**Hand-over note after the visit to the packing plant**

The customer stacks cartons on pallets by hand and can't find people for it. They need a palletizing robot arm on its own stand. We expect to build 300 a year.

What it must do:
- Carry 180 kg at the tool face, tool included, with a reach of 3.08 m from its turning axis.
- Build stacks 1.9 m high that stand 1.4 to 2.6 m from that axis. The first layer's top is 350 mm above the floor.
- Swing half a turn to either side at up to 120°/s, and turn the load at up to 280°/s.
- Keep the load level within 0.5° and repeat its positions within 0.5 mm.
- Come with a gripper for single closed cartons of up to 30 kg. They stand tight together, so only their tops are free. A carton must stay held if power or air fails.
- If a drive runs away, the swing and both arm motions must be caught mechanically before the main structure is hurt.

What it must fit:
- Tool face to ISO 9409-1-200-6-M12, since they own other tools.
- 400 V three-phase from a separate cabinet, and shop air at 6 bar.
- Feet inside 850 x 850 mm of prepared floor.
- At most 1,500 kg with stand and gripper, for their truck.

It works two shifts indoors, in cardboard dust, inside a fenced cell. Nobody will grease the linkage.

This is a middle-priced machine: cost matters, but a stopped line costs them more. We are machine builders with our own machine shop. There is no money for permanent moulds, and assembly is a few fitters with a hoist and a press.

# The design

**Keeping 180 kg level without lifting more motors**

The load has to go up, out and round, and it only ever turns about a vertical line. So I need four driven axes and a tool that stays level by itself. A fifth motor at the wrist could do the levelling. But a drive like the one that turns the flange weighs about 22 kg, and it would ride at the end of the arm with its cables. I use parallelograms instead: a rear rod holds a bracket on the elbow at a fixed attitude, and an upper rod passes that attitude on to the wrist.

The same argument decides the elbow. A 31 kg motor and a 51 kg reducer at the elbow would add 82 x 9.81 x 1.25 = 1,000 N m to the shoulder. I put them on the shoulder line, where they drive a 425 mm crank. A push rod carries its motion to an equal tail on the forearm.

The lower arm is 1,250 mm, the forearm 1,320. The shoulder stands 300 in front of the turning axis and 1,165 above the floor, and the flange 215 beyond the wrist. Stretched out, that makes 3,085. I can't use all of it, because a drive loop that folds flat loses its grip on the forearm. The controller keeps the arms between 25° and 155° apart, which leaves 2,509 from shoulder to wrist and a reach of 3,024.

**What the shoulder must hold**

The payload alone asks 180 x 9.81 x 1.25 = 2,210 N m of the shoulder. With the links I estimate 5,850, and 3,400 at the elbow. A 33.4 N m servo through 159:1 at 80 per cent gives 4,250 rated and 11,450 peak. That suits the elbow but not the shoulder.

A counterweight that gives back 2.4 kN m at 0.55 m would weigh 445 kg and break the mass limit. So a swinging can with three nested coil springs pulls on the arm's foot, 200 mm from the axis. At 26 N/mm it gives 6.6 kN at dead centre and 12.3 kN with the arm about level, where the lever is 0.194 m: 2.4 kN m. The shoulder is left with at most 3,550 N m, and both arm axes can share one motor and one reducer type.

Rated torque holds to 2,000 rpm, or 75°/s at the arms. Higher speeds are for passing moments on peak current.

**Getting cables through the waist**

The cables rise through the turning axis, so the waist reducer is hollow and a sleeve with a 90 bore runs through it. The reducer is 470 across its flange and the base column only 416, so it sits in the turret's skirt.

The motor must stand aside. A pinion of 30 teeth straight on the 114-tooth centre gear would put it 144 mm out, in the crank's way. A 71-tooth idler moves it to 286. The total ratio is 39.5 x 114/30 = 150, which gives 4,010 N m rated and 10,800 peak. The payload at full reach is 180 x 3.02² = 1,640 kg m². If the links add as much again, full speed takes about 0.6 s.

Fifteen M16 hold the reducer's carrier by friction: 15 x 130 kN x 0.12 x 0.125 m = 29 kN m. Pilots centre the reducers, and diamond pins only clock them.

The flange has a 2 kW servo and 64:1, for 490 N m rated and 1,430 peak.

**Links and pivots**

At 300 a year, without permanent moulds, the links are sand castings. Welding such boxes would cost more fitting and straightening than patterns do. Base, turret, arms, crank, bracket, rods and spring can are ductile iron. The wrist housing is aluminium A356, because its weight rides at full reach. Castings have 1.5° of draft and 4 mm of stock on faced bosses.

The lower arm is a cored box with 13 mm walls. The waist twists it at every start, so the wall round its cable exit is 25 thick.

Each rod eye has two taper roller bearings on a steel pin, with a ground ring between the cones that sets the preload. Caps and seals keep the grease in. The rear rod's pins are a hard case. With the arm 49° back, the rear lever stands only 11° from the rod's line, and its 335 mm act as 63. Payload alone then pulls 180 x 9.81 x 0.215 / 0.063 = 6 kN, and for a 1 g stop I allow 25 kN. On a 40 mm pin with a 34.5 mm overhang that is 137 MPa, where 42CrMo4 yields at 650.

The push rod can pull about 40 kN in such a stop. A spherical roller bearing in the lower arm's foot passes it from the crank straight into the arm, so that it doesn't bend the turret's cheek. The rod's own pins, of the same size and overhang, see 220 MPa.

**Catching a runaway**

Three polyurethane buffers of 100 mm meet lands 200 mm from the shoulder axis. At 15 kN/mm each takes ½ x 15 x 15² = 1.7 kJ in 15 mm, or 4.3°. Two smaller ones catch the push rod's eyes when the arms fold or straighten too far.

The swing needs a full circle, and a fixed block would take its own width out of that. So a steel dog in the base tips over, and meets the turret 1° beyond either end. It is the buffer too: it bends over another 7.5°, and is replaced.

**Gripper, wiring and stand**

Only carton tops are free, so four 150 mm suction cups do the holding. They are rated at 2,400 N together, against about 1,100 N that I estimate for 30 kg in the fastest swing. The ejector rides on the wrist and keeps drawing without current, and its non-return valve shuts the vacuum in if air fails. Vacuum reaches the flange through a swivel ring. The motors have spring-applied brakes.

Power, signals and air enter by a plate at the back of the base. The waist's twist falls on about half a metre of loose cables in a braid. A second loom climbs through the lower arm's foot and then runs along the far side of both arms, and its clips close after it is laid.

The stand is welded from square and rectangular tube. Its deck is faced after welding, so that the base sits flat.

**Putting it together**

The waist is built on a trestle, where the base is still open from below, and then set on the stand. Arm, crank and balancer are hoisted in as one, and the two reducers are pushed in from outside. Then come forearm, push rod, bracket, wrist, levelling rods and gripper. A screw in the balancer's cover jacks its rod out, so that its trunnion pins go in without load.

**Check against the note**

The changes named below aren't in the model yet; all of them hold up its release.

- 180 kg: met by the drives. Holding it takes at most 3,550 and 3,400 N m, against 4,250 rated. Pins and castings still need a fatigue sum before release.
- Reach 3.08 m: missed. 3,024 mm can be used. Forearm and upper rod must grow by 60 mm: 2,568 + 515 = 3,083. The payload then asks 106 N m more of the elbow.
- Stacks: met. At 2.6 m out the cups rise to 2,138 mm, enough to lift a 200 mm carton over a 1.9 m stack. The first layer is in reach at both distances.
- Swing: half a turn each way is met. At 3,000 rpm it turns at 119.9°/s, so 120 is missed by a hair. Gears of 115, 70 and 31 teeth must go on the same centres, for 122.8.
- Load turning at 280°/s: met, 281.
- Level within 0.5°: missed with the arm right back. I estimate 0.2° at 35° back and 0.7° at 49°, from play and flex on that short lever. To be measured. The controller must stop the arm at 35° back; the stacks need less than 25°.
- Repeating within 0.5 mm: to be tested.
- Cartons of 30 kg: the cups have twice the pull that I estimate. To be tested on the customer's cartons, as is how long the vacuum holds without air. Cardboard leaks, so an air receiver behind a check valve must keep the ejector drawing until the carton is set down, and a pressure switch ahead of that valve must make the robot do so at once. The receiver's size follows from the 180 l/min that the ejector takes and the time until then. The cups span 315 x 436 mm: the customer must say if any carton is smaller, and so needs smaller cups.
- Runaway: partly missed. The crank has no stop of its own at 118° down when the arm is far forward. It needs a fourth buffer on the turret, whose place, size and load have to be worked out: the crank runs in a gap of 55 mm between the arm's foot and the cheek, too narrow for another of 100. Against the three large buffers a drive that still pushes adds 11,450 N m over 4.3°, or 0.86 kJ, to the moving arm's energy. The size of all five buffers, and the turret under the 225 kN of a large one, have to be worked out before all stops are tested.
- Tool face: threads, recess and dowel hole are met, but its rim is 230 across where the standard has 250. The flange must be made 250 across, which adds 1.1 kg.
- 400 V and 6 bar: met. The motors are 400 V types, and at 6 bar the ejector draws 85 kPa where the cups need 60.
- Feet: met, 750 mm square inside 850.
- Mass: to be weighed. I reckon with 1,336 kg, but 1,213 of them are the mass of another 180 kg palletizer and not a sum of these parts.
- Dust and no greasing of the linkage: partly missed. The pivots of arms and rods are sealed for life, which is to be tested over two shifts, but the balancer has four grease nipples that need service. It must get dry-running PTFE-lined bushes and a barrel greased for life instead, and join that test. The ejector needs a dust filter too.
- Middle price: not costed; quotes for the parts must settle it.

Two more points stay open. The waist cables twist by 350° a metre, 362 on the stop, and the stiffest bears 370: their loop must grow or pass a life test. And a bent dog is 270 long under a 137 mm gap, so the turret must be lifted to change it. The customer must say whether the line can wait for that; if not, the pocket needs a removable front.

design.py (build123d, millimetres) builds the pieces and their assembly, and ends with product, the parts list, where each made piece names the folder of its shop programs. Its other words: bodies: what moves as one, the first standing still; joins: how the copies of a body hold; joints: a tree, each at 0 in the pose drawn; stops: copies that meet at the end of a range; loops: pins that close a linkage; couples: gears, screws, belts and cables; followers: pushed along until they touch; springs: their two ends; order: each copy with the way it comes from, and how far; show: about six seconds of the product at work; stands: false if it is held, hung or bolted down; mounted: what a wall, door or bench holds; pushed: stays until it is moved on; yearly: how many are made in a year; spec: the ratings, loads, sizes and flows of such a product; drives: what moves each axis; tools: tool points with their payload; unit: two parts of one bought reducer or screw; harnesses: wires and cables with their ends, holds and runs, cut to length. Part 1 of 4:

FILE: design.py
"""Four-axis palletizing robot, 180 kg at 3.08 m, on its pedestal.

The links are drawn in the side frame: x to the rear, y up, z across the arm toward the near side.
"""
import math
from collections import defaultdict, namedtuple
from contextlib import contextmanager
from functools import cache

from build123d import *


def polar(length, angle):
    return Vector(length * math.cos(math.radians(angle)), length * math.sin(math.radians(angle)))


# ---------------------------------------------------------------- axes and links
ARM, FOREARM, CRANK = 1250, 1320, 425
ARM_LEAN, FOREARM_DIP, BASE_TURN = -10, 20, -21
ARM_RANGE, DIP_RANGE = (-49, 95), (-22, 118)
ARM_ANGLE = 90 + ARM_LEAN
SHOULDER = Vector(-300, 1165)
ELBOW = SHOULDER + polar(ARM, ARM_ANGLE)
WRIST = ELBOW - polar(FOREARM, FOREARM_DIP)
TAIL = polar(CRANK, FOREARM_DIP)
REAR_LEVER, FRONT_LEVER = Vector(290, 168), Vector(-410, 355)  # short sides of the two levelling parallelograms
LUG, LUG_R = SHOULDER + REAR_LEVER, 52
TOOL = Vector(-215, -335)  # the flange's face, from the wrist pivot

# Places across the arm
GAP = 3  # between a rod's eye and the boss that carries its pin
FOOT_NEAR, FOOT_FAR = 155, -105
CHEEK_IN, CHEEK_OUT, CHEEK_R = 160, 246, 182
CRANK_FACE, TAIL_FACE, LUG_FACE, REAR_FACE, APEX_FACE, HORN_FACE, HUB_FACE = -110, -47, 337, 274, 195, 139, 219
HEAD_HALF, HEAD_GAP, HUB_HALF, FORK_HALF, TONGUE_HALF = 138, 90, 85, 92, 50

DRAFT, STOCK = 1.5, 4  # of the sand castings
BEVEL, BREAK = 1.5, 0.4  # what facing leaves of a cast bevel; the chamfer on a milled edge
LEAD, PLAY, WIDE_PLAY, PRESS, SNUG = 0.8, 0.04, 0.1, 0.06, 0.02  # lead-in; off a pilot; off one of 160 or more; on a pressed shank; on or off a ground seat
FLIP, ABOUT, QUARTER = Rot(180, 0, 0), Rot(0, 180, 0), Rot(0, 0, 90)
SIDE = Plane.XZ.location
BELOW, ABOVE = (Align.CENTER, Align.CENTER, Align.MAX), (Align.CENTER, Align.CENTER, Align.MIN)

# ---------------------------------------------------------------- standard parts
Metric = namedtuple("Metric", "pitch clear head key recess")
METRIC = {3: Metric(0.5, 3.4, 5.5, 2.5, 6.5), 4: Metric(0.7, 4.5, 7, 3, 8), 5: Metric(0.8, 5.5, 8.5, 4, 10), 6: Metric(1, 6.6, 10, 5, 11), 8: Metric(1.25, 9, 13, 6, 15),
          10: Metric(1.5, 11, 16, 8, 18), 12: Metric(1.75, 13.5, 18, 10, 20), 16: Metric(2, 17.5, 24, 14, 26), 20: Metric(2.5, 22, 30, 17, 33), 24: Metric(3, 25, 36, 19, 40)}
SUNK_HEAD = 2.24  # ISO 10642 head, in diameters
WASHERS = {4: (4.3, 8, 0.5, 11), 8: (8.4, 15, 0.8, 14)}  # DIN 6798 A, pressed flat: bore, outside, thickness, teeth
PLAIN_WASHER = (13, 24, 2.5)  # ISO 7089, M12

Taper = namedtuple("Taper", "name bore od width cup grams")
T32006, T32008 = Taper("32006", 30, 55, 17, 13, 170), Taper("32008", 40, 68, 19, 14.5, 275)
T32012 = Taper("32012", 60, 95, 23, 17.5, 590)
Radial = namedtuple("Radial", "name bore od width grams kind", defaults=("deep groove ball bearing",))
B6824, B6205 = Radial("6824", 120, 150, 16, 540), Radial("6205", 25, 52, 15, 130)
CRANK_BEARING = Radial("BS2-2211-2RS", 55, 100, 31, 1000, "sealed spherical roller bearing")  # the push rod's whole force passes through it, from the crank to the lower arm
EYE_BEARING = Radial("SL045007", 35, 62, 36, 450, "sealed double-row cylindrical roller bearing")
Seal = namedtuple("Seal", "bore od width")
ELBOW_SEAL, WRIST_SEAL, WAIST_SEAL, WIPER = Seal(70, 95, 10), Seal(50, 68, 8), Seal(100, 120, 12), Seal(35, 45, 10)
Bush = namedtuple("Bush", "bore od length")
ROD_BUSH, TRUNNION_BUSH = Bush(35, 39, 30), Bush(40, 44, 20)
CORD, GROOVE_W, GROOVE_H, FACE_GAP = 3, 4, 2.3, 0.1  # O-rings and their face grooves; the gap at a face that mustn't bear
PLUG, PLUG_PITCH, PLUG_L = 12, 1.5, 10  # DIN 906
Buffer = namedtuple("Buffer", "d height stud")
BIG_BUFFER, BUFFER, BUFFER_STUD = Buffer(100, 40, 16), Buffer(80, 40, 12), 25


class Pivot(namedtuple("Pivot", "size bearing seal eye_r eye boss head cap_pcd cap_screw keeper keeper_screw")):
    """A rod's eye: two taper bearings back to back on a straight pin, greased for life. The pin slides in and ends short, so that its keeper
    clamps boss, collar, cones and setting ring solid. Heights count from the eye's sealed face"""
    cage, web, head_t, short = 3, 1, 6, 0.8  # cage: the room that each bearing needs behind its cup
    spacer = 2 * cage + web
    inner = property(lambda p: p.seal.width + 1)  # back of the first cone
    middle = property(lambda p: p.inner + p.bearing.width)  # back of the first cup
    outer = property(lambda p: p.middle + p.spacer + p.bearing.width)  # back of the second cone
    roof = property(lambda p: p.outer + p.keeper + 1)  # inside of the cap
    lid = property(lambda p: p.roof + 2 - p.eye)


SMALL = Pivot("Small", T32006, Seal(40, 52, 7), 42, 50, 45, 70, 69, 4, 7, 10)
LARGE = Pivot("Large", T32008, Seal(50, 65, 8), 53, 57, 75, 70, 86, 6, 8, 12)
REAR = LARGE._replace(boss=SMALL.boss)  # the rear rod pulls 25 kN in a 1 g stop with the arm right back, which bends its pins to 140 MPa

# AC servo motors with the usual 180 and 130 flanges; lengths and ratings are typical of the frames, not of one type
Servo = namedtuple("Servo", "size rating frame flange body length pilot pcd screw shaft reach key end_screw sockets plug kg o_ring")
MAIN = Servo("Main", "7 kW 400 V 14 A, 33.4 N m at 2000 rpm, 90 peak", 180, 20, 220, 265, 114.3, 200, 12, 35, 70, (10, 8, 50), 12, ((20, 185, 40), (-24, 200, 21)), "M40 6", 31, 124)
LIGHT = Servo("Wrist", "2 kW 400 V 6 A, 9.5 N m at 2000 rpm, 28 peak", 130, 12, 165, 195, 110, 145, 8, 22, 55, (6, 6, 32), 6, ((16, 135, 26), (-16, 145, 21)), "M23 6", 9, 118)
COLLAR, SOCKET = 5, 20  # the shaft's shoulder before the flange; how far a socket stands out

# Cycloidal reducers. Heights count from the output face
# Pilots and bolt patterns are typical of each class, and must be matched to the type that is ordered
Reducer = namedtuple("Reducer", "carrier_d carrier pilot_d case_d case_from flange_d flange_from flange_to spigot_d top ring_pcd ring_count ring_screw bolt_pcd seat o_ring")
ARM_RV = Reducer(240, 112, 100, 280, 8, 325, 60, 92, 270, 110, 304, 20, 12, 190, 96, 253)
WAIST_RV = Reducer(320, 155, 160, 383, 4, 470, 102, 127, 383, 166, 440, 16, 12, 250, 136, 330)
WRIST_RV = Reducer(130, 83, 40, 160, 5, 196, 20, 60, 160, 85, 178, 12, 8, 100, None, 143)
PILOT, CARRIER_BOLT, MAIN_BEARING_W, DOWEL, DOWEL_IN, GREASE_WAY = 6, 16, 18, 12, 16, 10.5
REGISTER_D, REGISTER_H = 370, 3.5  # the pilot on top of the waist reducer's case, which centres the gear housing
# Each pilot of a reducer centres, and a diamond pin beside it only clocks: with its two lands along the bolt circle, it leaves 0.05 each way round the axis,
# and from 0.18 (the 8) to 0.26 (the 12) each way along the radius. The screws carry the torque
Diamond = namedtuple("Diamond", "d shank head land", defaults=(2,))
REDUCER_PIN, FLANGE_PIN, HOUSING_PIN = Diamond(DOWEL, DOWEL_IN, DOWEL_IN), Diamond(10, 12, 12), Diamond(8, 12, 8)
ARM_RATIO, WAIST_RATIO, WRIST_RATIO = 159, 39.5, 64


# ---------------------------------------------------------------- machined features
# Each stands on a Location at its mouth, whose z points out of the metal.
Facing = namedtuple("Facing", "at d rise cored", defaults=(STOCK + 2, 0))
Bore = namedtuple("Bore", "at d depth lead cored", defaults=(LEAD, 0))
Drilled = namedtuple("Drilled", "at d depth sink reamed blind", defaults=(0, False, False))
Recess = namedtuple("Recess", "at d depth lead", defaults=(0,))
Groove = namedtuple("Groove", "at d")  # for an O-ring of this mean diameter
Tapped = namedtuple("Tapped", "at d depth through fine drilled", defaults=(False, 0, 0))


def pitch_of(hole):
    return hole.fine or METRIC[hole.d].pitch


def core_of(hole):
    """Stock drill and depth for a tapped hole."""
    core = round(hole.d - pitch_of(hole) + 0.01, 1)
    return core if core <= 13 else math.floor(2 * core) / 2, hole.drilled or hole.depth + (0 if hole.through else 3 * pitch_of(hole))


def spun(points):
    """The solid of revolution about z of an outline of (diameter, z)."""
    return Solid.revolve(Face(Wire.make_polygon([(d / 2, 0, z) for d, z in points])), 360, Axis.Z)


def removed(f):
    """The metal that a feature takes away."""
    if isinstance(f, Groove):
        return f.at * spun([(f.d + w, z) for w, z in ((GROOVE_W, 0), (GROOVE_W, -GROOVE_H), (-GROOVE_W, -GROOVE_H), (-GROOVE_W, 0))])
    if isinstance(f, Facing):
        flank = [(f.d, f.rise), (f.d, 0)]
    elif isinstance(f, Tapped):
        core, deep = core_of(f)
        flank = [(f.d, 1), (f.d, -f.depth)] + ([] if f.through else [(core, -f.depth), (core, -deep)])
    else:
        lead = max(f.sink - f.d, 0) / 2 if isinstance(f, Drilled) else f.lead
        flank = [(f.d + 2 * lead, 0)] * bool(lead) + [(f.d, -lead), (f.d, -f.depth)]
    point = 0.3 * (f.d - 0.3 * f.reamed) if isinstance(f, Drilled) and f.blind else 0
    return f.at * spun([(0, flank[0][1]), *flank, (0, flank[-1][1] - point)])


def machine(features):
    add([removed(f) for f in features], mode=Mode.SUBTRACT)


def finished(blank, *features):
    with BuildPart() as part:
        add(blank)
        machine([f for group in features for f in group])
    return part.part


def near(p, z):
    return Pos(*tuple(p)[:2], z)


def far(p, z):
    return near(p, z) * ABOUT


def toward(p, way):
    return Plane(p, z_dir=way).location


def radial(d, z, angle):
    """A place on a cylinder round z, whose x points up."""
    return Plane(polar(d / 2, angle) + Vector(0, 0, z), x_dir=(0, 0, 1), z_dir=polar(1, angle)).location


def up(at, z):
    return at * Pos(0, 0, z)


def ring(at, pcd, count, start=None):
    start = 180 / count if start is None else start
    return [at * Pos(polar(pcd / 2, start + 360 * k / count)) for k in range(count)]


def pillars(at, rv):
    """A carrier's through bolts, in the three pillars between its crankshafts: 15 at the waist and 18 at the arms, which hold 29 and 25 kN m by friction."""
    return [p for k in range(-2, 3) for p in ring(at, rv.bolt_pcd, 3, 30 + 18 * k)] + (ring(at, 132, 3, 30) if rv is ARM_RV else [])


def carrier_dowel(at, rv):
    return at * Pos(0, rv.bolt_pcd / 2)


def dowel_hole(at, d=DOWEL, depth=DOWEL_IN):
    return Drilled(at, d, depth + 1, reamed=True, blind=True)


def gauge_socket(at):
    """One of two sockets across an axis, which a pinned gauge enters together only at the axis's zero"""
    return dowel_hole(at, 6, 10)


def grease_ways(at, rv, start=90):
    """A carrier's three passages beside its crankshafts, from the motor side to the output face."""
    return ring(at, rv.pilot_d + 40, 3, start)


def drain_cuts(face, rv, angle, rim, depth):
    """The outlet in a link under a carrier: from one grease way `depth` down, then out to a plug in its rim. The plug's thread comes first"""
    way, mouth = grease_ways(face, rv, angle)[0], face * radial(2 * rim, -depth, angle)
    reach = round(rim - (way.position - face.position).length)
    return [Tapped(mouth, PLUG, PLUG_L + 4, fine=PLUG_PITCH), Drilled(mouth, PLUG - PLUG_PITCH, reach - 4, blind=True), Drilled(way, 14, depth + 6, blind=True)]


def counterbored(places, m, thick, deep, lead=0):
    return [f for p in places for f in (Drilled(p, METRIC[m].clear, thick), Recess(p, METRIC[m].recess, deep, lead))]


def countersunk(places, m, thick):
    return [Drilled(p, METRIC[m].clear, thick, SUNK_HEAD * m) for p in places]


def fixture_holes(places, depth):
    # A casting too large for the vise is screwed to the machine's table through these
    return [Drilled(at, METRIC[6].clear, depth) for at in places]


def eye_cuts(at, p):
    """The bearing seat of an eye whose sealed face is at `at`, all bored from the cap's side."""
    top, shoulder = up(at, p.eye), p.middle - p.bearing.cup
    return [Facing(top, 2 * p.eye_r + 24), Bore(top, p.bearing.od - SNUG, p.eye - shoulder), Bore(up(at, shoulder), p.seal.od, shoulder, 0),
            *[Tapped(s, p.cap_screw, 2 * p.cap_screw + 1) for s in ring(top, p.cap_pcd, 4)]]


def rod_cuts(eyes, p):
    return [f for at in eyes for f in (Facing(at * FLIP, 2 * p.eye_r + 24), *eye_cuts(at, p))]


def pin_cuts(at, p, d):
    """Both faces and the bore of a boss that carries a pin toward the z of `at`."""
    back = up(at, -p.boss) * FLIP
    return [Facing(at, d), Facing(back, d), Bore(back, p.bearing.bore, p.boss)]


# ---------------------------------------------------------------- turned outlines
def stepped(start, *steps):
    """One side of a turned outline, from steps of (diameter, up to z)."""
    points = []
    for d, z in steps:
        points += [(d, start), (d, z)]
        start = z
    return points


def turned(outside, inside=None, edge=0.5):
    """The closed outline (diameter, z) of a turned piece, with its square outer corners chamfered."""
    inside = inside or [(0, outside[0][1]), (0, outside[-1][1])]
    loop, outline = [Vector(d / 2, z) for d, z in outside + inside[::-1]], []
    for a, b, c in zip(loop[-1:] + loop, loop, loop[1:] + loop[:1]):
        u, v = (b - a).normalized(), (c - b).normalized()
        size = min(edge, (b - a).length / 3, (c - b).length / 3)
        outline += [b - u * size, b + v * size] if b.X and u.cross(v).Z > 0.99 else [b]
    return [(round(2 * p.X, 3), round(p.Y, 3)) for p in outline]


def lathe_part(outline, features=()):
    with BuildPart() as part:
        with BuildSketch(Plane.XZ):
            Polygon(*[(d / 2, z) for d, z in outline], align=None)
        revolve(axis=Axis.Z)
        if features:
            machine(features)
    return part.part


def tube(bore, od, length, edge=0.5):
    return turned(stepped(0, (od, length)), stepped(0, (bore, length)), edge)


# ---------------------------------------------------------------- cast forms
def even(rows, count):
    """Rows at even steps of their first number, on curves through the given ones that never overshoot."""
    steps = [b[0] - a[0] for a, b in zip(rows, rows[1:])]
    rates = [[(v - u) / h for u, v in zip(a, b)] for a, b, h in zip(rows, rows[1:], steps)]
    slopes = [rates[0], *([2 * p * q / (p + q) if p * q > 0 else 0 for p, q in zip(a, b)] for a, b in zip(rates, rates[1:])), rates[-1]]
    out = []
    for i in range(count):
        x = rows[0][0] + i * sum(steps) / (count - 1)
        k = sum(r[0] < x for r in rows[1:-1])
        t, h = (x - rows[k][0]) / steps[k], steps[k]
        out.append([(1 + 2 * t) * (1 - t) ** 2 * a + t * (1 - t) ** 2 * h * p + t * t * (3 - 2 * t) * b + t * t * (t - 1) * h * q
                    for a, b, p, q in zip(rows[k], rows[k + 1], slopes[k], slopes[k + 1])])
    return out


def section(x, y0, y1, z0, z1, r0, r1, mid=0):
    """A box section across x with corners r0 at y0 and r1 at y1, whose flanks lean in from the parting at mid."""
    lean, edges = math.radians(DRAFT), []
    for way, high, sides in ((1, z1 - mid, ((y1, 1, r1), (y0, -1, r0))), (-1, mid - z0, ((y0, -1, r0), (y1, 1, r1)))):
        corners = []
        for y, out, r in sides:
            r = min(r, high - 3)
            centre = y - out * (r / math.cos(lean) + (high - r) * math.tan(lean))
            corners.append([(x, y, mid)] + [(x, centre + out * r * math.cos(a), mid + way * (high - r + r * math.sin(a))) for a in (lean, math.pi / 4, math.pi / 2)])
        a, b = corners[0], corners[1][::-1]
        edges += [Edge.make_line(*a[:2]), Edge.make_three_point_arc(*a[1:]), Edge.make_line(a[3], b[0]), Edge.make_three_point_arc(*b[:3]), Edge.make_line(*b[2:])]
    return Wire(edges)


def body(rows, wall=0, count=20):
    """A smooth solid along x through rows of section(); with wall, the room inside it; with no count, straight from row to row."""
    rows = [(x, y0 + wall, y1 - wall, z0 + wall, z1 - wall, max(r0 - wall, 6), max(r1 - wall, 6), *mid) for x, y0, y1, z0, z1, r0, r1, *mid in rows]
    return Solid.make_loft([section(*row) for row in (even(rows, count) if count else rows)], ruled=not count)


def column(rows, wall=0, count=12):
    """The same standing up: rows of (height, front x, rear x, z0, z1, front radius, rear radius)."""
    return QUARTER * body([(h, -rear, -front, z0, z1, r_rear, r_front, *mid) for h, front, rear, z0, z1, r_front, r_rear, *mid in rows], wall, count)


def boss(p, r, z0, z1, mid=0, edge=4):
    """A round boss along z, widest at the parting, with ends rounded by edge."""
    slope = math.tan(math.radians(DRAFT))
    flank = [(r - abs(z - mid) * slope, 0, z) for z in sorted({z0, mid, z1})]
    face = Face(Wire.make_polygon([(0, 0, z0), *flank, (0, 0, z1)]))
    if edge:
        face = face.fillet_2d(edge, [v for v in face.vertices() if v.X > 1 and abs(v.Z - mid) > 1])
    return near(p, 0) * Rot(0, 0, 100) * Solid.revolve(face, 360, Axis.Z)


def faced_boss(p, r, z0, z1, mid=0):
    """A boss with stock on each end that lies off the parting. Its cast bevels run past the stock, so that facing leaves no square edge."""
    flank = [(2 * r, mid)]
    for z, way in ((z0, -1), (z1, 1)):
        if z != mid:
            knee = r - (abs(z - mid) - BEVEL) * math.tan(math.radians(DRAFT))
            flank += [(2 * knee, z - way * BEVEL), (2 * (knee - BEVEL - STOCK), z + way * STOCK)]
    flank.sort(key=lambda point: point[1])
    return near(p, 0) * Rot(0, 0, 100) * spun([(0, flank[0][1]), *flank, (0, flank[-1][1])])


def faced_pad(at, r, depth):
    return at * faced_boss(O, r, -depth, 0, -depth)


def blend(part, radius, *solids):
    """Joins solids to a casting, with a fillet where they meet it."""
    add(solids)
    fillet(part.edges(Select.NEW), radius)


def outline(corners, inset=0):
    """A counter-clockwise polygon of (x, y, corner radius), drawn in by inset."""
    points, arcs = [Vector(x, y) for x, y, _ in corners], []
    for a, b, c, (_, _, r) in zip(points[-1:] + points, points, points[1:] + points[:1], corners):
        u, v = (b - a).normalized(), (c - b).normalized()
        left = math.copysign(1, u.cross(v).Z)
        m, n = Vector(-u.Y, u.X) * left, Vector(-v.Y, v.X) * left
        centre = b + (m + n) * (r / (1 + m.dot(n)))
        arcs.append([centre - w * (r - left * inset) for w in (m, (m + n).normalized(), n)])
    return Wire([e for a, b in zip(arcs, arcs[1:] + arcs[:1]) for e in (Edge.make_three_point_arc(*a), Edge.make_line(a[2], b[0]))])


def slab(corners, z0, z1, mid=None):
    """An outline from z0 to z1: drafted from the parting at mid, or square where a core or a cutter forms it."""
    if mid is None:
        return Solid.extrude(Face(Pos(0, 0, z0) * outline(corners)), (0, 0, z1 - z0))
    return Solid.make_loft([Pos(0, 0, z) * outline(corners, abs(z - mid) * math.tan(math.radians(DRAFT))) for z in sorted({z0, mid, z1})], ruled=True)


def on_flank(p, z, angle):
    """A place at height z on the drafted flank that passes p at the parting and faces toward angle."""
    slope = math.copysign(math.tan(math.radians(DRAFT)), z)
    return toward(Vector(p) + Vector(0, 0, z) - polar(z * slope, angle), polar(1, angle) + Vector(0, 0, slope))


def seat_corners(p, angle, half):
    """Two corners of an outline, between which it passes p and faces toward angle."""
    return [(*tuple(p + polar(half, angle + turn))[:2], 3) for turn in (-90, 90)]


def oblong(x0, x1, y0, y1, r):
    return [(x0, y0, r), (x1, y0, r), (x1, y1, r), (x0, y1, r)]


def cross(half, notch, r):
    """A square whose corners are notched back to `notch`."""
    quarter = [(half, -notch), (half, notch), (notch, notch)]
    return [(x * c - y * s, x * s + y * c, r) for c, s in ((1, 0), (0, 1), (-1, 0), (0, -1)) for x, y in quarter]


O = Vector(0, 0)
HERE = Location()

# ---------------------------------------------------------------- pedestal
BASE_Z, BASE_HALF, BASE_PLATE, BASE_SEAT = 255, 325, 45, 616
POST, BEAM_W, BEAM_H, TUBE_WALL, TUBE_R = 100, 80, 140, 6, 9
SOLE, SOLE_T, ANCHOR_D, ANCHOR_AT = 200, 15, 22, 75
DECK_T, DECK_STOCK, DECK_HOLE, SHEET, PLATE = 28, 2, 440, 3, 6
DECK_SEAT = Facing(near(O, DECK_T), BASE_SEAT + 12, DECK_STOCK, DECK_HOLE)  # faced after welding; it ends 8 short of the posts
POST_AT, POST_L, BEAM_L = BASE_HALF - POST / 2, BASE_Z + BASE_PLATE - SOLE_T - SHEET, 2 * (BASE_HALF - POST)
BEAM_Z = BASE_Z - DECK_T - BEAM_H / 2
DISC_D, DISC_RISE, DISC_PITCH = 176, 12, 120
BASE_BOLTS = [(i * x, j * y) for x, y in ((170, 225), (225, 170)) for i in (1, -1) for j in (1, -1)]
BASE_DOWELS, BASE_DOWEL = [(-130, 228), (130, -228)], 16
DECK_CUTS = [*[Tapped(near(p, DECK_T), 20, DECK_T, True) for p in BASE_BOLTS], *[Drilled(near(p, DECK_T), BASE_DOWEL, DECK_T, reamed=True) for p in BASE_DOWELS]]
BEAM_CUTS = [Tapped(toward((x, -BEAM_W / 2, DISC_RISE), (0, -1, 0)), 6, TUBE_WALL, True) for x in (-DISC_PITCH / 2, DISC_PITCH / 2)]  # they also vent the tube


def box_tube(plane, w, h, length):
    with BuildPart() as part:
        with BuildSketch(plane):
            RectangleRounded(w, h, TUBE_R)
            RectangleRounded(w - 2 * TUBE_WALL, h - 2 * TUBE_WALL, TUBE_R - TUBE_WALL, mode=Mode.SUBTRACT)
        extrude(amount=length)
    return part.part


def make_pedestal_post():
    return box_tube(Plane.XY, POST, POST, POST_L)


def make_pedestal_beam():
    return finished(box_tube(Plane.YZ.offset(-BEAM_L / 2), BEAM_W, BEAM_H, BEAM_L), BEAM_CUTS)


def make_pedestal_sole():
    with BuildPart() as part:
        with BuildSketch():
            RectangleRounded(SOLE, SOLE, 15)
            with Locations((0, 0), (ANCHOR_AT, -ANCHOR_AT), (-ANCHOR_AT, ANCHOR_AT), (ANCHOR_AT, ANCHOR_AT)):  # the post's vent and three floor anchors
                Circle(ANCHOR_D / 2, mode=Mode.SUBTRACT)
        extrude(amount=SOLE_T)
    return part.part


def make_post_cap():
    with BuildPart() as part:
        with BuildSketch():
            RectangleRounded(POST - TUBE_WALL, POST - TUBE_WALL, 6)
        extrude(amount=SHEET)
    return part.part


def make_pedestal_deck():
    with BuildPart() as part:
        add(slab(cross(BASE_HALF - 12, BEAM_L / 2 - 2, 6), 0, DECK_T + DECK_STOCK))
        Cylinder(DECK_HOLE / 2, DECK_T + DECK_STOCK, align=ABOVE, mode=Mode.SUBTRACT)
        machine([DECK_SEAT, *DECK_CUTS])
    return part.part


def make_round_plate():
    with BuildPart() as part:
        with BuildSketch():
            Circle(DISC_D / 2)
            with GridLocations(DISC_PITCH, 0, 2, 1):
                Circle(METRIC[6].clear / 2, mode=Mode.SUBTRACT)
        extrude(amount=SHEET)
    return part.part


# ---------------------------------------------------------------- base
BASE_H, BASE_D, BASE_ROOM, BASE_ROOF, BASE_THROAT, RELIEF = 205, 416, 372, 35, 96, 4
BOTTOM_D, BOTTOM_PCD, BOTTOM_SCREWS, BOTTOM_RECESS, WEEP = 430, 406, 12, 5, 4  # a sunk cover shuts the wiring bay from below, and comes off through the deck
BOTTOM = far(O, BOTTOM_RECESS)
PANEL_X, PANEL_Z, PANEL_W, PANEL_H, PANEL_RIM = 218, 119, 214, 132, 18  # the connector plate at the back
RUBBER, GASKET = 2, 1.6  # a gasket as cut, and squeezed by a fifth
PANEL = Plane((PANEL_X, 0, PANEL_Z), x_dir=(0, 1, 0), z_dir=(1, 0, 0)).location
PANEL_SCREWS = [(x * (PANEL_W - PANEL_RIM) / 2, y * (PANEL_H - PANEL_RIM) / 2) for x in (-1, 0, 1) for y in (-1, 1)]
EARTHS = [near((280, y), BASE_PLATE - 2) for y in (140, -140)]  # bare spot faces for the cabinet's 10 mm2 bonding lead and the connector plate's strap
BASE_CLIP = toward((-170, 0, 70), (1, 0, 0))
BASE_TOP = near(O, BASE_H) * Rot(0, 0, 60)  # as the waist carrier stands on it
BASE_DRAIN = drain_cuts(BASE_TOP, WAIST_RV, 90, BASE_D / 2 - 3, 19)
# The waist's hard stop: a lug under the turret tips this dog over in its pocket, and meets it 1 degree beyond either end of the range
# The dog is the buffer, and is changed after a crash: it bends at its knee under 17 kN m, takes the loaded robot's 6.7 kJ in 7.5 degrees, and stays in the lug's way up to 11 kJ.
DOG = Plane((0, 237, 68), x_dir=(-1, 0, 0), z_dir=(0, 1, 0)).location
DOG_T, DOG_SWING, DOG_KNEE, DOG_TIP, DOG_BOSS_HALF, DOG_BOSS_TOP = 40, 20, Vector(36, 112), Vector(18, 234), 118, 168
DOG_PIN_D, DOG_PIN_L, DOG_FLANGE, DOG_PCD = 40, 108, 70, 56
DOG_FACE, DOG_GAP = up(DOG, 79), 4.5  # the pocket's draft closes the gap to 0.7 a side at the dog's heel
DOG_HOLLOW = [(52, 26, 8), (96, 26, 8), (96, 112, 7), (78, 112, 7)]  # cored behind each flank of the pocket, to keep the walls even
WAIST_GAUGE = polar(268, 70)  # at the waist's zero a 6 pin drops through the turret's skirt into the base
BASE_CUTS = [Facing(FLIP, BASE_SEAT + 4, cored=BASE_ROOM - 10), Facing(near(O, BASE_H), BASE_D, cored=BASE_THROAT - 10),
             Bore(FLIP, BOTTOM_D + 2, BOTTOM_RECESS, 0, BASE_ROOM), Facing(DOG_FACE, DOG_FLANGE + 6, 9), Bore(DOG_FACE, DOG_PIN_D, DOG_PIN_L + 2),
             Bore(near(O, BASE_H), WAIST_RV.pilot_d, PILOT + 2 * FACE_GAP, cored=BASE_THROAT - 10),
             *[Tapped(p, CARRIER_BOLT, BASE_ROOF, True) for p in pillars(BASE_TOP, WAIST_RV)], dowel_hole(carrier_dowel(BASE_TOP, WAIST_RV)),
             *counterbored([near(p, BASE_PLATE) for p in BASE_BOLTS], 20, BASE_PLATE, 20, LEAD), *[f for at in EARTHS for f in (Recess(up(at, 2), 33, 2, BREAK), Tapped(at, 8, 18))],
             *[Drilled(near(p, BASE_PLATE), BASE_DOWEL, BASE_PLATE, reamed=True) for p in BASE_DOWELS]]
BASE_HELD = fixture_holes([Rot(0, 0, 90 * k) * near((300, 198), BASE_PLATE) for k in range(4)], BASE_PLATE)
BASE_JIG = [Tapped(BASE_CLIP, 6, 13), *[Tapped(PANEL * Pos(p), 6, 14) for p in PANEL_SCREWS], *BASE_DRAIN, gauge_socket(near(WAIST_GAUGE, DOG_BOSS_TOP)),
            *[Tapped(p, 6, 15) for p in ring(DOG_FACE, DOG_PCD, 4)], *[Tapped(p, 4, 11) for p in ring(BOTTOM, BOTTOM_PCD, BOTTOM_SCREWS)]]


def mirrored(half):
    """An outline that is symmetric about y, from its corners on the +x side."""
    return half + [(-x, y, r) for x, y, r in half[::-1]]


def base_room():
    roof = BASE_H - BASE_ROOF
    pockets = [slab(oblong(x - 28, x + 28, 120, 210, 12), 24, DOG_BOSS_TOP - 26, 24) for x in (-62, 62)]  # behind the dog
    pockets += [SIDE * slab(corners, -300, -190) for corners in (DOG_HOLLOW, mirrored(DOG_HOLLOW)[4:])]
    return spun([(0, -STOCK), (BASE_ROOM + 8, -STOCK), (BASE_ROOM, roof - 14), (BASE_ROOM - 28, roof), (BASE_THROAT + 16, roof),
                 (BASE_THROAT, roof + 8), (BASE_THROAT - 4, BASE_H + 40), (0, BASE_H + 40)]) + pockets


def dog_pocket():
    """A wedge between two walls, on either of whose flanks the dog leans with its knee."""
    root, knee = (Vector(DOG_KNEE.X + gap, y).rotate(Axis.Z, -DOG_SWING) for gap, y in ((4, -27), (0.2, DOG_KNEE.Y)))
    mouth, top = root + (knee - root) * 1.1, DOG_BOSS_TOP + 10
    wedge = DOG * slab(mirrored([(root.X, root.Y, 12), (mouth.X, mouth.Y, 1)]), -DOG_T, 2 * DOG_T)
    return wedge & slab(oblong(-DOG_BOSS_HALF, DOG_BOSS_HALF, DOG.position.Y - DOG_GAP, DOG.position.Y + DOG_T + DOG_GAP, 5), 0, top, top)


@cache
def base_casting():
    with BuildPart() as part:
        add(slab(cross(BASE_HALF - 1, BEAM_L / 2 - 3, 8), RELIEF, BASE_PLATE, RELIEF))
        add(boss(O, BASE_SEAT / 2, -STOCK, RELIEF, RELIEF, 2))
        add(boss(O, BASE_D / 2, BASE_PLATE, BASE_H + STOCK, BASE_PLATE, 12))
        fillet(part.edges().filter_by(GeomType.CIRCLE).filter_by(lambda e: abs(e.radius - BASE_D / 2) < 0.01), 8)
        add(slab(oblong(120, PANEL_X + 10, -PANEL_W / 2 - 7, PANEL_W / 2 + 7, 8), BASE_PLATE - 5, PANEL_Z + PANEL_H / 2 + 4, BASE_PLATE - 5))
        with Locations((PANEL_X + 20, 0, BASE_PLATE)):
            Box(40, PANEL_W + 30, BASE_H, align=ABOVE, mode=Mode.SUBTRACT)  # the core forms this face square
        add(slab(oblong(-DOG_BOSS_HALF, DOG_BOSS_HALF, 155, BASE_HALF - 4, 8), BASE_PLATE - 5, DOG_BOSS_TOP, BASE_PLATE - 5))
        add(dog_pocket(), mode=Mode.SUBTRACT)
        add(base_room(), mode=Mode.SUBTRACT)
        add(BASE_CLIP * boss(O, 22, -26, 0, -26))
        w, h = PANEL_W / 2 - PANEL_RIM, PANEL_H / 2 - PANEL_RIM
        add(PANEL * slab(oblong(-w, w, -h, h, 6), -80, 1), mode=Mode.SUBTRACT)
    return part.part


def make_base():
    return finished(base_casting(), BASE_HELD, BASE_CUTS, BASE_JIG)


DOG_CUTS = [Bore(near(O, DOG_T), DOG_PIN_D, DOG_T)]
DOG_PIN = turned(stepped(-DOG_PIN_L, (DOG_PIN_D - WIDE_PLAY, 0), (DOG_FLANGE, PLATE)), edge=1.5)
DOG_PIN_CUTS = [Drilled(p, METRIC[6].clear, PLATE) for p in ring(near(O, PLATE), DOG_PCD, 4)]


def make_stop_dog():
    with BuildPart() as part:
        extrude(Face(outline(mirrored([(DOG_KNEE.X, -DOG_KNEE.X, DOG_KNEE.X - 1), (DOG_KNEE.X, DOG_KNEE.Y, 30), (DOG_TIP.X, DOG_TIP.Y, 20)]))), DOG_T)
        machine(DOG_CUTS)
    return part.part


def make_dog_pin():
    return lathe_part(DOG_PIN, DOG_PIN_CUTS)


BOTTOM_CUTS = countersunk(ring(near(O, SHEET), BOTTOM_PCD, BOTTOM_SCREWS), 4, SHEET)


def make_bottom_cover():
    with BuildPart() as part:
        with BuildSketch():
            Circle(BOTTOM_D / 2)
            Circle(WEEP / 2, mode=Mode.SUBTRACT)
        extrude(amount=SHEET)
        machine(BOTTOM_CUTS)
    return part.part


def make_bottom_gasket():
    with BuildPart() as part:
        with BuildSketch():
            Circle(BOTTOM_D / 2)
            Circle(BOTTOM_PCD - BOTTOM_D / 2, mode=Mode.SUBTRACT)
            with Locations(*ring(HERE, BOTTOM_PCD, BOTTOM_SCREWS)):
                Circle(METRIC[4].clear / 2, mode=Mode.SUBTRACT)
        extrude(amount=RUBBER)
    return part.part


# Places on the connector plate, seen from outside
POWER_AT, POWER_CUT, POWER_HOLES, POWER_FLANGE = (60, 0), (36, 86), (32, 103), 5  # Han 16B bulkhead housing
SIGNALS_AT, SIGNAL_CUT, SIGNAL_HOLES, SIGNAL_FLANGE = [(16, 31), (16, -1)], 20, (19.8, 19.8), 3  # M23 flange sockets, for two axes each
AIR_AT, IO_AT = (16, -33), (-12, -33)  # M16 x 1 bulkhead union; M12 socket with an M16 x 1.5 thread
EARTH_ROW, STRAP_AT, LUG_T = [(-80 + 12 * k, -38) for k in range(5)], (-68, -14), 0.8  # M4 earth screws: four motors and the power socket inside, the base's strap outside
BOARD_AT, BOARD_W, BOARD_H, BOARD_T, BOARD_HOLES, STANDOFF = (-50, 22), 66, 44, 1.6, (56, 34), 12
CELL_AT, CELL_HOLES = Vector(-26, 0), [(2.75, 6), (49.25, -6)]  # the holder of an AA cell


def four(centre, pitches):
    return [(centre[0] + i * pitches[0] / 2, centre[1] + j * pitches[1] / 2) for i in (-1, 1) for j in (-1, 1)]


PLATE_CUTS = [Tapped(near(AIR_AT, PLATE), 16, PLATE, True, 1), Tapped(near(IO_AT, PLATE), 16, PLATE, True, 1.5),
              *[Tapped(near(p, PLATE), 4, PLATE, True) for p in (*four(POWER_AT, POWER_HOLES), *EARTH_ROW, STRAP_AT)],
              *[Tapped(near(p, PLATE), 3, PLATE, True) for p in sum((four(at, SIGNAL_HOLES) for at in SIGNALS_AT), four(BOARD_AT, BOARD_HOLES))]]


def make_connector_plate():
    with BuildPart() as part:
        with BuildSketch():
            RectangleRounded(PANEL_W, PANEL_H, 8)
            with Locations(*PANEL_SCREWS):
                Circle(METRIC[6].clear / 2, mode=Mode.SUBTRACT)
            with Locations(POWER_AT):
                RectangleRounded(*POWER_CUT, 2, mode=Mode.SUBTRACT)
            with Locations(*SIGNALS_AT):
                Circle(SIGNAL_CUT / 2, mode=Mode.SUBTRACT)
        extrude(amount=PLATE)
        machine(PLATE_CUTS)
    return part.part


def make_plate_gasket():
    with BuildPart() as part:
        with BuildSketch():
            RectangleRounded(PANEL_W, PANEL_H, 8)
            RectangleRounded(PANEL_W - 2 * PANEL_RIM, PANEL_H - 2 * PANEL_RIM, 6, mode=Mode.SUBTRACT)
            with Locations(*PANEL_SCREWS):
                Circle(METRIC[6].clear / 2, mode=Mode.SUBTRACT)
        extrude(amount=RUBBER)
    return part.part


def make_encoder_board():
    with BuildPart() as part:
        with BuildSketch():
            Rectangle(BOARD_W, BOARD_H)
            with GridLocations(*BOARD_HOLES, 2, 2):
                Circle(1.6, mode=Mode.SUBTRACT)
            with Locations(*[CELL_AT + p for p in CELL_HOLES]):
                Circle(1.3, mode=Mode.SUBTRACT)
        extrude(amount=BOARD_T)
    return part.part


# ---------------------------------------------------------------- waist drive
WAIST_Z = BASE_Z + BASE_H
HOUSING_Z = WAIST_Z + WAIST_RV.top
MODULE, PINION_TEETH, IDLER_TEETH, GEAR_TEETH, BACKLASH = 2, 30, 71, 114, 0.08
IDLER_OFFSET = MODULE * (GEAR_TEETH + IDLER_TEETH) / 2  # the idler sets the motor out beside the crank's sweep
MOTOR_OFFSET = IDLER_OFFSET + MODULE * (IDLER_TEETH + PINION_TEETH) / 2
GEAR_Z, GEAR_W, GEAR_PCD, GEAR_PILOT, GEAR_BORE = 24, 20, 150, 130, 104  # heights from the gear housing's foot
HOUSING_H, HOUSING_FOOT, HOUSING_R, HOUSING_PCD, GEAR_ROOM = 93, 12, 142, 354, 49
PINION_W, PINION_L = 23, MAIN.reach - COLLAR + 1
SLEEVE_FLANGE, SLEEVE_BORE, SLEEVE_O_RING, SLEEVE_FOOT, END_FLOAT = 118, 90, 108, -PILOT - 2 * FACE_GAP, 0.3
CABLE_SLEEVE = turned(stepped(SLEEVE_FOOT, (SLEEVE_FLANGE, 0), (WAIST_SEAL.bore, WAIST_RV.top + HOUSING_H + 3)), stepped(SLEEVE_FOOT, (SLEEVE_BORE, WAIST_RV.top + HOUSING_H + 3)), 1.5)
GEAR_SHOULDER = GEAR_ROOM - GEAR_Z
CENTRE_GEAR = turned(stepped(0, (MODULE * (GEAR_TEETH + 2), GEAR_W), (128, GEAR_SHOULDER), (B6824.bore + SNUG, GEAR_SHOULDER + B6824.width)),
                     stepped(0, (GEAR_PILOT, 5), (GEAR_BORE, GEAR_SHOULDER + B6824.width)))
CENTRE_GEAR_CUTS = counterbored(ring(near(O, GEAR_W), GEAR_PCD, 6), 8, GEAR_W, 9)
WAIST_PINION = turned(stepped(0, (MODULE * (PINION_TEETH + 2), PINION_W), (54, PINION_L)), stepped(0, (MAIN.shaft, PINION_L)))
IDLER, IDLER_Z, IDLER_HUB, IDLER_HEAD, IDLER_COLLAR, IDLER_FOOT, IDLER_ROOM, IDLER_ROOF = near((0, IDLER_OFFSET), 0), 15, 68, 40, 33, 11, 79, 52
IDLER_TOP = IDLER_Z + 2 * B6205.width
IDLER_GEAR = turned(stepped(IDLER_Z, (IDLER_HUB, GEAR_Z - 1), (MODULE * (IDLER_TEETH + 2), GEAR_Z + GEAR_W + 1), (IDLER_HUB, IDLER_TOP + 3)),
                    stepped(IDLER_Z, (B6205.od - SNUG, IDLER_TOP), (B6205.od - 6, IDLER_TOP + 3)))
# The idler's shaft stands in the housing's floor and roof, and the motor's flange laps over its head.
IDLER_SHAFT = turned(stepped(IDLER_Z - IDLER_FOOT, (B6205.bore - SNUG, IDLER_TOP + END_FLOAT), (IDLER_COLLAR, IDLER_ROOF + 10), (IDLER_HEAD + PRESS, HOUSING_H - END_FLOAT)), edge=LEAD)
IDLER_PULLER = [Tapped(near(O, HOUSING_H - END_FLOAT), 8, 16)]
HOUSING_SCREWS = [p for p in ring(near(O, HOUSING_FOOT), HOUSING_PCD, 8, 0) if p.position.Y < HOUSING_R]
WAIST_SEAT = near((0, MOTOR_OFFSET), HOUSING_H)
WAIST_FILLER, HOUSING_DOWEL = near(polar(105, -30), HOUSING_H), near(polar(HOUSING_PCD / 2, 247.5), 0)
STAY_SCREWS = [(-72, -48), (-98, -48)]
HOUSING_CUTS = [Facing(far(O, -REGISTER_H), WAIST_RV.spigot_d + 10, cored=230), Facing(far((0, MOTOR_OFFSET - 15), -REGISTER_H), 290), Bore(far(O, -REGISTER_H), REGISTER_D, REGISTER_H, cored=240),
                dowel_hole(HOUSING_DOWEL * FLIP, HOUSING_PIN.d, HOUSING_PIN.head), Facing(near(O, HOUSING_H), 2 * HOUSING_R + 10, cored=80), Facing(near((0, MOTOR_OFFSET - 45), HOUSING_H), 330),
                Bore(up(IDLER, HOUSING_H), IDLER_HEAD, HOUSING_H - IDLER_Z), Bore(up(IDLER, IDLER_Z), B6205.bore, IDLER_FOOT, 0),
                Bore(far(O, GEAR_ROOM), B6824.od - SNUG, B6824.width + END_FLOAT, cored=90), Bore(far(O, GEAR_ROOM + B6824.width), 140, 3, 0, 90),
                Bore(far(O, GEAR_ROOM + B6824.width + 3), WAIST_SEAL.od, WAIST_SEAL.width, cored=90), Bore(near(O, HOUSING_H), GEAR_BORE, 14, cored=90),
                Bore(WAIST_SEAT, MAIN.pilot, 6, cored=96), Groove(WAIST_SEAT, MAIN.o_ring + CORD),
                *[Tapped(p, MAIN.screw, 28, drilled=31) for p in ring(WAIST_SEAT, MAIN.pcd, 4)], *[Tapped(near(p, HOUSING_H), 6, 15) for p in STAY_SCREWS],
                *[f for p in HOUSING_SCREWS for f in counterbored([up(p, 2)], 8, HOUSING_FOOT + 2, 2)],
                Tapped(WAIST_FILLER, 10, 10, fine=1), Drilled(WAIST_FILLER, 6.6, HOUSING_H - GEAR_ROOM - 10)]
HOUSING_PARTING = -REGISTER_H - STOCK


def tooth_outline(teeth):
    """Involute spur teeth of 20 degrees, one centred on x."""
    pitch_r = MODULE * teeth / 2
    base, root, tip = pitch_r * math.cos(math.radians(20)), pitch_r - 1.25 * MODULE, pitch_r + MODULE + 0.1
    roll = lambda r: math.degrees(math.tan(math.acos(min(base / r, 1))) - math.acos(min(base / r, 1)))
    half = lambda r: math.degrees((math.pi * MODULE / 2 - BACKLASH) / (2 * pitch_r)) + roll(pitch_r) - roll(r)
    radii, edges = (root, (root + pitch_r) / 2, pitch_r, tip), []
    for k in range(teeth):
        rise = [polar(r, 360 * k / teeth - half(r)) for r in radii]
        fall = [polar(r, 360 * k / teeth + half(r)) for r in radii[::-1]]
        edges += [Edge.make_spline(rise), Edge.make_line(rise[-1], fall[0]), Edge.make_spline(fall), Edge.make_line(fall[-1], polar(root, 360 * (k + 1) / teeth - half(root)))]
    return Face(Wire(edges))


def make_centre_gear():
    with BuildPart() as part:
        add(lathe_part(CENTRE_GEAR, CENTRE_GEAR_CUTS))
        extrude(tooth_outline(GEAR_TEETH), HOUSING_H, both=True, mode=Mode.INTERSECT)
    return part.part


def keyway_top(motor):
    """DIN 6885 hub keyway, from the axis."""
    return motor.shaft / 2 + 0.4 * motor.key[1] + 0.2


def hub_keyway(motor, z0, z1):
    return Solid.make_box(keyway_top(motor), motor.key[0], z1 - z0, Plane((0, -motor.key[0] / 2, z0)))


def make_waist_pinion():
    with BuildPart() as part:
        add(lathe_part(WAIST_PINION))
        extrude(tooth_outline(PINION_TEETH), HOUSING_H, both=True, mode=Mode.INTERSECT)
        add(hub_keyway(MAIN, 0, PINION_L), mode=Mode.SUBTRACT)
    return part.part


def make_idler_gear():
    with BuildPart() as part:
        add(lathe_part(IDLER_GEAR))
        extrude(tooth_outline(IDLER_TEETH), HOUSING_H, both=True, mode=Mode.INTERSECT)
    return part.part


def make_idler_shaft():
    return lathe_part(IDLER_SHAFT, IDLER_PULLER)


def make_cable_sleeve():
    return lathe_part(CABLE_SLEEVE)


def gear_room():
    """The room round the three gears, with its prints. The idler slides in from the middle."""
    floor, top = HOUSING_PARTING, HOUSING_H + 35
    wheel = spun([(0, floor - 30), (244, floor - 30), (248, floor), (245, GEAR_ROOM + 5), (233, GEAR_ROOM + 11), (190, GEAR_ROOM + 11), (176, GEAR_ROOM), (GEAR_BORE - 8, GEAR_ROOM),
                  (GEAR_BORE - 12, top), (0, top)])
    idler = slab([(-IDLER_ROOM, 90, 2), (IDLER_ROOM, 90, 2), *oblong(-IDLER_ROOM, IDLER_ROOM, 0, IDLER_OFFSET + IDLER_ROOM, IDLER_ROOM - 1)[2:]], HOUSING_FOOT, IDLER_ROOF)
    idler -= IDLER * boss(O, IDLER_COLLAR / 2 + 1, 0, IDLER_Z + STOCK, edge=2)
    return wheel + idler + near((0, MOTOR_OFFSET), 0) * spun([(0, HOUSING_FOOT), (90, HOUSING_FOOT), (104, HOUSING_FOOT + 7), (99, top), (0, top)])


@cache
def gear_housing_casting():
    foot, top, half = HOUSING_PARTING, HOUSING_H + STOCK, IDLER_ROOM + 14
    with BuildPart() as part:
        add(boss(O, WAIST_RV.spigot_d / 2, foot, HOUSING_FOOT + 2, foot))
        add(boss(O, HOUSING_R, foot, top, foot, 14))
        add(slab(oblong(-half, half, -half, IDLER_OFFSET + half, half - 1), foot, top, foot))
        add(boss((0, MOTOR_OFFSET), 74, foot, top, foot))
        add([near((0, MOTOR_OFFSET), 0) * Rot(0, 0, a) * slab(oblong(40, MAIN.pcd / 2 + 18, -18, 18, 16), foot, top, foot) for a in range(45, 360, 90)])  # under the motor's screws
        add(gear_room(), mode=Mode.SUBTRACT)
    return part.part


def make_gear_housing():
    return finished(gear_housing_casting(), HOUSING_CUTS)


# ---------------------------------------------------------------- turret
SKIRT_D, SKIRT_Y, FLOOR_Y, TURRET_WALL = 575, 560, 618, 20
SKIRT_BORE, FLANGE_SEAT = WAIST_RV.flange_d + 6, WAIST_RV.flange_d - 6  # the skirt clears the reducer as cast, and a groove lets the cutter run off the seat
SEAT_Y = WAIST_Z + WAIST_RV.flange_to
TRUNNION, CAN_Z, CAN_HALF, EAR = SHOULDER + Vector(550, 10), 135, 142, 31
BAY = (CAN_Z - CAN_HALF - GAP, CAN_Z + CAN_HALF + GAP)  # between the balancer's ears
LIP_Y, RIM_Y, SILL_Y = 950, 800, 995  # tops of the front wall, of the far wall and of the wall under the balancer
TUB = [(590, -252, 252, -252, 252, 244, 244), (FLOOR_Y, -252, 252, -252, 252, 244, 244), (700, -257, 250, -250, 250, 238, 242), (770, -275, 248, -247, 247, 220, 238),
       (850, -318, 246, -244, 244, 170, 232), (940, -398, 244, -241, 241, 100, 228), (1025, -446, 242, -239, 239, 45, 225), (1110, -468, 240, -238, 238, 20, 222)]
TUB_ROOM = TUB[1:5] + [(940, -398, 244, -226, 226, 90, 215), (1025, -446, 242, -218, 218, 45, 205), (1125, -468, 240, -218, 218, 30, 205)]
CRADLE = [(775, 20, 185, -30, 165, 20, 120), (830, -30, 252, -36, 245, 30, 125), (900, -55, 298, -37, 284, 30, 105), (1000, -60, 316, -37, 302, 20, 60), (1070, -60, 312, -37, 304, 15, 30)]
CRADLE_ROOM = [(815, 30, 190, 0, 180, 20, 100, 40), (860, -10, 245, -6, 238, 20, 100, 40), (915, -32, 278, -8, 264, 20, 80, 40), (1010, -40, 294, -8, 277, 15, 40, 40)]
PILLAR = [(596, -96, -6, 200, 262, 14, 14, 220), (800, -100, -6, 200, 270, 18, 18, 220), (1000, -104, -6, 200, 296, 18, 18, 220), (1160, -106, -6, 200, 314, 14, 14, 220)]

PILLAR_ROOM = [(y, -80, -26, 190, z, 10, 10, 205) for y, z in ((720, 242), (800, 248), (1000, 272), (1130, 286))]
SIDE_WALL = [(-90, 1040, 6), (306, 1040, 6), (306, 1232, 55), (194, 1232, 55), (194, 1165, 8), (-90, 1165, 6)]
INNER_EAR = [(198, 900, 6), (290, 900, 6), (306, 1230, 52), (198, 1230, 52)]
LUG_ROWS = [(1055, -75, 165, 284, 305, 6, 6, 294), (1165, -80, 110, 287, 342, 10, 10, 300), (1225, -72, 72, 318, 365, 10, 10, 334), (1285, -62, 48, 340, 376, 8, 8, 355), (LUG.Y, -54, 34, 341, 377, 8, 8, 357)]
LUG_MID = LUG_FACE + 20  # where its boss is widest
SIDE_RIB = [(596, 225, 2), (830, 240, 2), (915, 275, 2), (1050, 290, 2), (1050, 313, 4), (900, 299, 60), (790, 263, 120), (596, 261, 2)]  # height and z
LEAD_HOLE, REAR_WINDOW = oblong(-245, -185, 810, 955, 28), oblong(95, 192, 622, 718, 10)
MOTOR_BAY = [(-112, FLOOR_Y - 1, 10), (110, FLOOR_Y - 1, 10), (130, RIM_Y, 30), (400, RIM_Y, 10), (400, 1420, 10), (-112, 1420, 10)]
# Three buffers are met by flat lands just beyond the ranges: the one on the nose by the arm's front, the two on the cross beam by its spring lug and by the crank's horn
# At 15 kN/mm and 200 from the axis each takes 1.7 kJ in 15 mm, or 4.3 degrees: the loaded arm at full speed, with its rotor and its fall. No link meets another before that.
NOSE_AT, BEAM_AT, STOP_PLAY, SEAT_HALF, NOSE_NEAR = Vector(200, 102), Vector(204, -73), 0.2, BIG_BUFFER.d / 2 + 2, 98  # the buffers' faces from the shoulder, along and across themselves
NOSE_TILT, BEAM_TILT, NOSE_Z, LUG_STOP_Z, HORN_STOP_Z = ARM_RANGE[1] + STOP_PLAY, 36, 45, 66, -102
NOSE_SEAT = SHOULDER + NOSE_AT.rotate(Axis.Z, NOSE_TILT + 90) - polar(BIG_BUFFER.height, NOSE_TILT)
BEAM_SEAT = SHOULDER + BEAM_AT.rotate(Axis.Z, BEAM_TILT - 90) - polar(BIG_BUFFER.height, BEAM_TILT)
STOP_NOSE = [(-330, 868, 6), (-312, 968, 3), (-385, 1002, 40), *seat_corners(NOSE_SEAT - polar(2, NOSE_TILT), NOSE_TILT, SEAT_HALF + 3), (-536, 984, 10), (-394, 906, 30)]
STOP_BEAM = [(-420, LIP_Y - 2, 3), (-420, 850, 3), (-280, 850, 10), *seat_corners(BEAM_SEAT, BEAM_TILT, SEAT_HALF), (-340, LIP_Y - 2, 6)]
BEAM_HOLES = [Recess(toward((x, 962, way * z), polar(1, 128)), 32, depth) for x, z, depth in ((-362, 37, 160), (-362, 120, 160), (-353, 168, 78)) for way in (1, -1)]  # cored, to keep its walls even
TURRET_STOPS = [toward(seat + Vector(0, 0, z), polar(1, tilt)) for seat, tilt, z in ((NOSE_SEAT, NOSE_TILT, NOSE_Z), (BEAM_SEAT, BEAM_TILT, LUG_STOP_Z), (BEAM_SEAT, BEAM_TILT, HORN_STOP_Z))]
WAIST_LUG = oblong(-50, 50, 485, SKIRT_Y + 20, 4)
CHEEKS = [near(SHOULDER, FOOT_NEAR), far(SHOULDER, -FOOT_NEAR)]  # the output faces of the two arm reducers
CHEEK_T, FOOT_STUB = FOOT_NEAR + ARM_RV.flange_from - CHEEK_IN, CHEEK_R + 1
EARS = [near(TRUNNION, BAY[1] + EAR), far(TRUNNION, BAY[0] - EAR)]
LIFT_PADS = [near((x, y), 304) for x in (-82, 120) for y in (925, 1010)]  # for the fork-lift pocket
TAG_PADS = [near((-285, y), 244) for y in (920, 955)]  # for a rating plate
TRUNNION_D, TRUNNION_PCD, FLANGE_T = 50, 72, 10
UNDER = toward((0, SEAT_Y, 0), (0, -1, 0))
CASE_DOWEL = Pos(WAIST_RV.ring_pcd / 2, 0)
LUG_PAD = [Facing(far(LUG, LUG_FACE), REAR.seal.bore + 6)]  # for the rear rod's collar
TURRET_CUTS = [Facing(UNDER, FLANGE_SEAT + 2, cored=370), Bore(UNDER, WAIST_RV.spigot_d, FLOOR_Y - SEAT_Y, cored=370),
               *[Tapped(p, WAIST_RV.ring_screw, FLOOR_Y - SEAT_Y, True) for p in ring(UNDER, WAIST_RV.ring_pcd, WAIST_RV.ring_count)],
               Facing(near(LUG, LUG_FACE + REAR.boss), 110), Bore(near(LUG, LUG_FACE + REAR.boss), REAR.bearing.bore, REAR.boss + STOCK + 1),
               *[f for at in LIFT_PADS for f in (Facing(at, 40), Tapped(at, 12, 20))]]
TURRET_HELD = [*fixture_holes([near((150, 1130), 310), *[toward((x, SKIRT_Y + 4, z), (0, -1, 0)) for x, z, _ in (polar(274, -18 - 8 * k) for k in range(13))]], 42),
               *fixture_holes([near((-450, 975), NOSE_NEAR), far((-450, 975), BAY[0])], 56)]
TURRET_JIG = [*[Tapped(at, BIG_BUFFER.stud, BUFFER_STUD + 4) for at in TURRET_STOPS], *[Tapped(at, 4, 8) for at in TAG_PADS], dowel_hole(CASE_DOWEL * UNDER),
              *[gauge_socket(near(SHOULDER, 0) * radial(2 * CHEEK_R + 2, z, 90)) for z in (CHEEK_IN + 15, -CHEEK_IN - 15)],
              Drilled(toward((WAIST_GAUGE.X, SKIRT_Y + 4, -WAIST_GAUGE.Y), (0, -1, 0)), 6, 44, reamed=True)]
for cheek, ear in zip(CHEEKS, EARS):
    face, seat = up(cheek, CHEEK_OUT - FOOT_NEAR), up(cheek, ARM_RV.flange_from)
    TURRET_CUTS += [Facing(face, 2 * CHEEK_R + 4, cored=268), Bore(face, ARM_RV.flange_d + 1, CHEEK_OUT - FOOT_NEAR - ARM_RV.flange_from, cored=268),
                    Bore(seat, ARM_RV.case_d, CHEEK_T, cored=268),
                    *[Tapped(p, ARM_RV.ring_screw, 26, drilled=CHEEK_T + 1) for p in ring(seat, ARM_RV.ring_pcd, ARM_RV.ring_count)],
                    Facing(ear, 108), Bore(ear, TRUNNION_D, EAR), *[Tapped(p, 6, 15) for p in ring(ear, TRUNNION_PCD, 4)]]


def cast_feet(height):
    """The stubs of two cast feet, on which the turret stands upside down to be machined"""
    pad = oblong(SHOULDER.X - 9, SHOULDER.X + 9, SHOULDER.Y + CHEEK_R - 8, SHOULDER.Y + height, 0.2)
    return [slab(pad, z - 12, z + 12) for z in (CHEEK_OUT - 18, 18 - CHEEK_OUT)]


@cache
def turret_casting():
    upright = toward(O, (0, 1, 0))
    with BuildPart() as part:
        add(column(TUB))
        blend(part, 30, column(CRADLE))
        add(column(PILLAR))
        add((Plane.YZ * slab(SIDE_RIB, 0, 50)) & slab(oblong(14, 32, SKIRT_Y, 1100, 4), 220, 320, 220))
        add([at * boss(O, 7, -22, 0, -22, 2) for at in TAG_PADS])
        add(slab(SIDE_WALL, BAY[1] - 10, BAY[1] + EAR - 3, BAY[1] - 10))
        add(upright * spun([(0, SEAT_Y - STOCK), (FLANGE_SEAT - 2, SEAT_Y - STOCK), (FLANGE_SEAT, SEAT_Y + 2), (SKIRT_BORE, SEAT_Y + 2), (SKIRT_BORE + 2, SKIRT_Y + 1),
                            (SKIRT_D - 8, SKIRT_Y + 7), (SKIRT_D, SKIRT_Y + 12), (SKIRT_D, 594), (SKIRT_D - 10, 600), (520, 608), (490, FLOOR_Y - 2), (0, FLOOR_Y - 2)]))
        add(column(TUB_ROOM, TURRET_WALL) - slab(STOP_BEAM, -300, 300), mode=Mode.SUBTRACT)
        add(column(CRADLE_ROOM, count=0), mode=Mode.SUBTRACT)
        add(column(PILLAR_ROOM, count=0), mode=Mode.SUBTRACT)
        for way in (HERE, FLIP):
            add(near(SHOULDER, 0) * way * boss(O, CHEEK_R + 1, CHEEK_IN - 10, CHEEK_OUT + STOCK, CHEEK_IN - 10, 8))
        add(slab(oblong(-600, 196, LIP_Y, 1500, 10), -CHEEK_IN, CHEEK_IN) - slab(STOP_BEAM, -300, 300), mode=Mode.SUBTRACT)  # between the cheeks
        add(slab(oblong(-72, 400, SILL_Y, 1500, 10), *BAY), mode=Mode.SUBTRACT)  # the balancer's bay
        add(slab(MOTOR_BAY, -300, BAY[0] - EAR + 2), mode=Mode.SUBTRACT)  # round the waist motor
        with Locations(up(upright, FLOOR_Y + 20)):
            Cylinder(WAIST_RV.spigot_d / 2 + 3, SHOULDER.Y, align=ABOVE, mode=Mode.SUBTRACT)  # the gear housing's way in
        add(slab(INNER_EAR, BAY[0] - EAR + 3, BAY[0]))
        add([faced_pad(ear, 51, 12) for ear in EARS])
        add([faced_pad(at, 15, 26) for at in LIFT_PADS])
        add(cast_feet(FOOT_STUB))
        add(column(LUG_ROWS))
        add([boss(LUG, LUG_R, LUG_FACE + 2, LUG_MID, LUG_MID), faced_boss(LUG, LUG_R, LUG_MID, LUG_FACE + REAR.boss, LUG_MID)])
        add(boss(LUG, REAR.seal.bore / 2 + 2, LUG_FACE - STOCK, LUG_FACE + 4, LUG_FACE + 4, 0))
        add(slab(STOP_NOSE, BAY[0], NOSE_NEAR, 0))
        add(near(NOSE_SEAT, 0) * Rot(0, 0, NOSE_TILT) * slab(oblong(-10, 0, -SEAT_HALF, SEAT_HALF - 1, 2), BAY[0], NOSE_NEAR))  # the core forms this seat square
        add([removed(hole) for hole in BEAM_HOLES], mode=Mode.SUBTRACT)
        add(slab(WAIST_LUG, 240, 282, 240))
        add([slab(LEAD_HOLE, -300, 300) - slab(STOP_BEAM, -178, 178), slab(REAR_WINDOW, 100, 300)], mode=Mode.SUBTRACT)
        with Locations(SHOULDER):
            Cylinder(ARM_RV.case_d / 2 - 5, 2 * CHEEK_OUT + 20, mode=Mode.SUBTRACT)
        with Locations(up(upright, FLOOR_Y + 1)):
            Cylinder(WAIST_RV.spigot_d / 2 - 5, 80, align=BELOW, mode=Mode.SUBTRACT)
    return part.part


def make_turret():
    return finished(turret_casting(), TURRET_HELD, TURRET_CUTS, LUG_PAD, TURRET_JIG)


# The cover of an arm reducer, which carries the motor. Heights count from the reducer's output face.
MOTOR_SEAT, ADAPTER_HUB, ADAPTER_RIM, ADAPTER_ROOF, RING_RECESS = 140, 250, 120, 114, 12.5
ADAPTER_FLAT, FLAT_DEPTH = 86, 12  # lets the rear rod past until the front buffer is spent
BREAK_SHORT = 3  # the chamfer round the flat's floor ends this far from its wall
MOTOR_ADAPTER = turned(stepped(ARM_RV.flange_to, (340, ADAPTER_RIM), (ADAPTER_HUB, MOTOR_SEAT)),
                       stepped(ARM_RV.flange_to, (ARM_RV.spigot_d, ARM_RV.top + FACE_GAP), (244, ADAPTER_ROOF), (MAIN.pilot, MOTOR_SEAT)), 1)
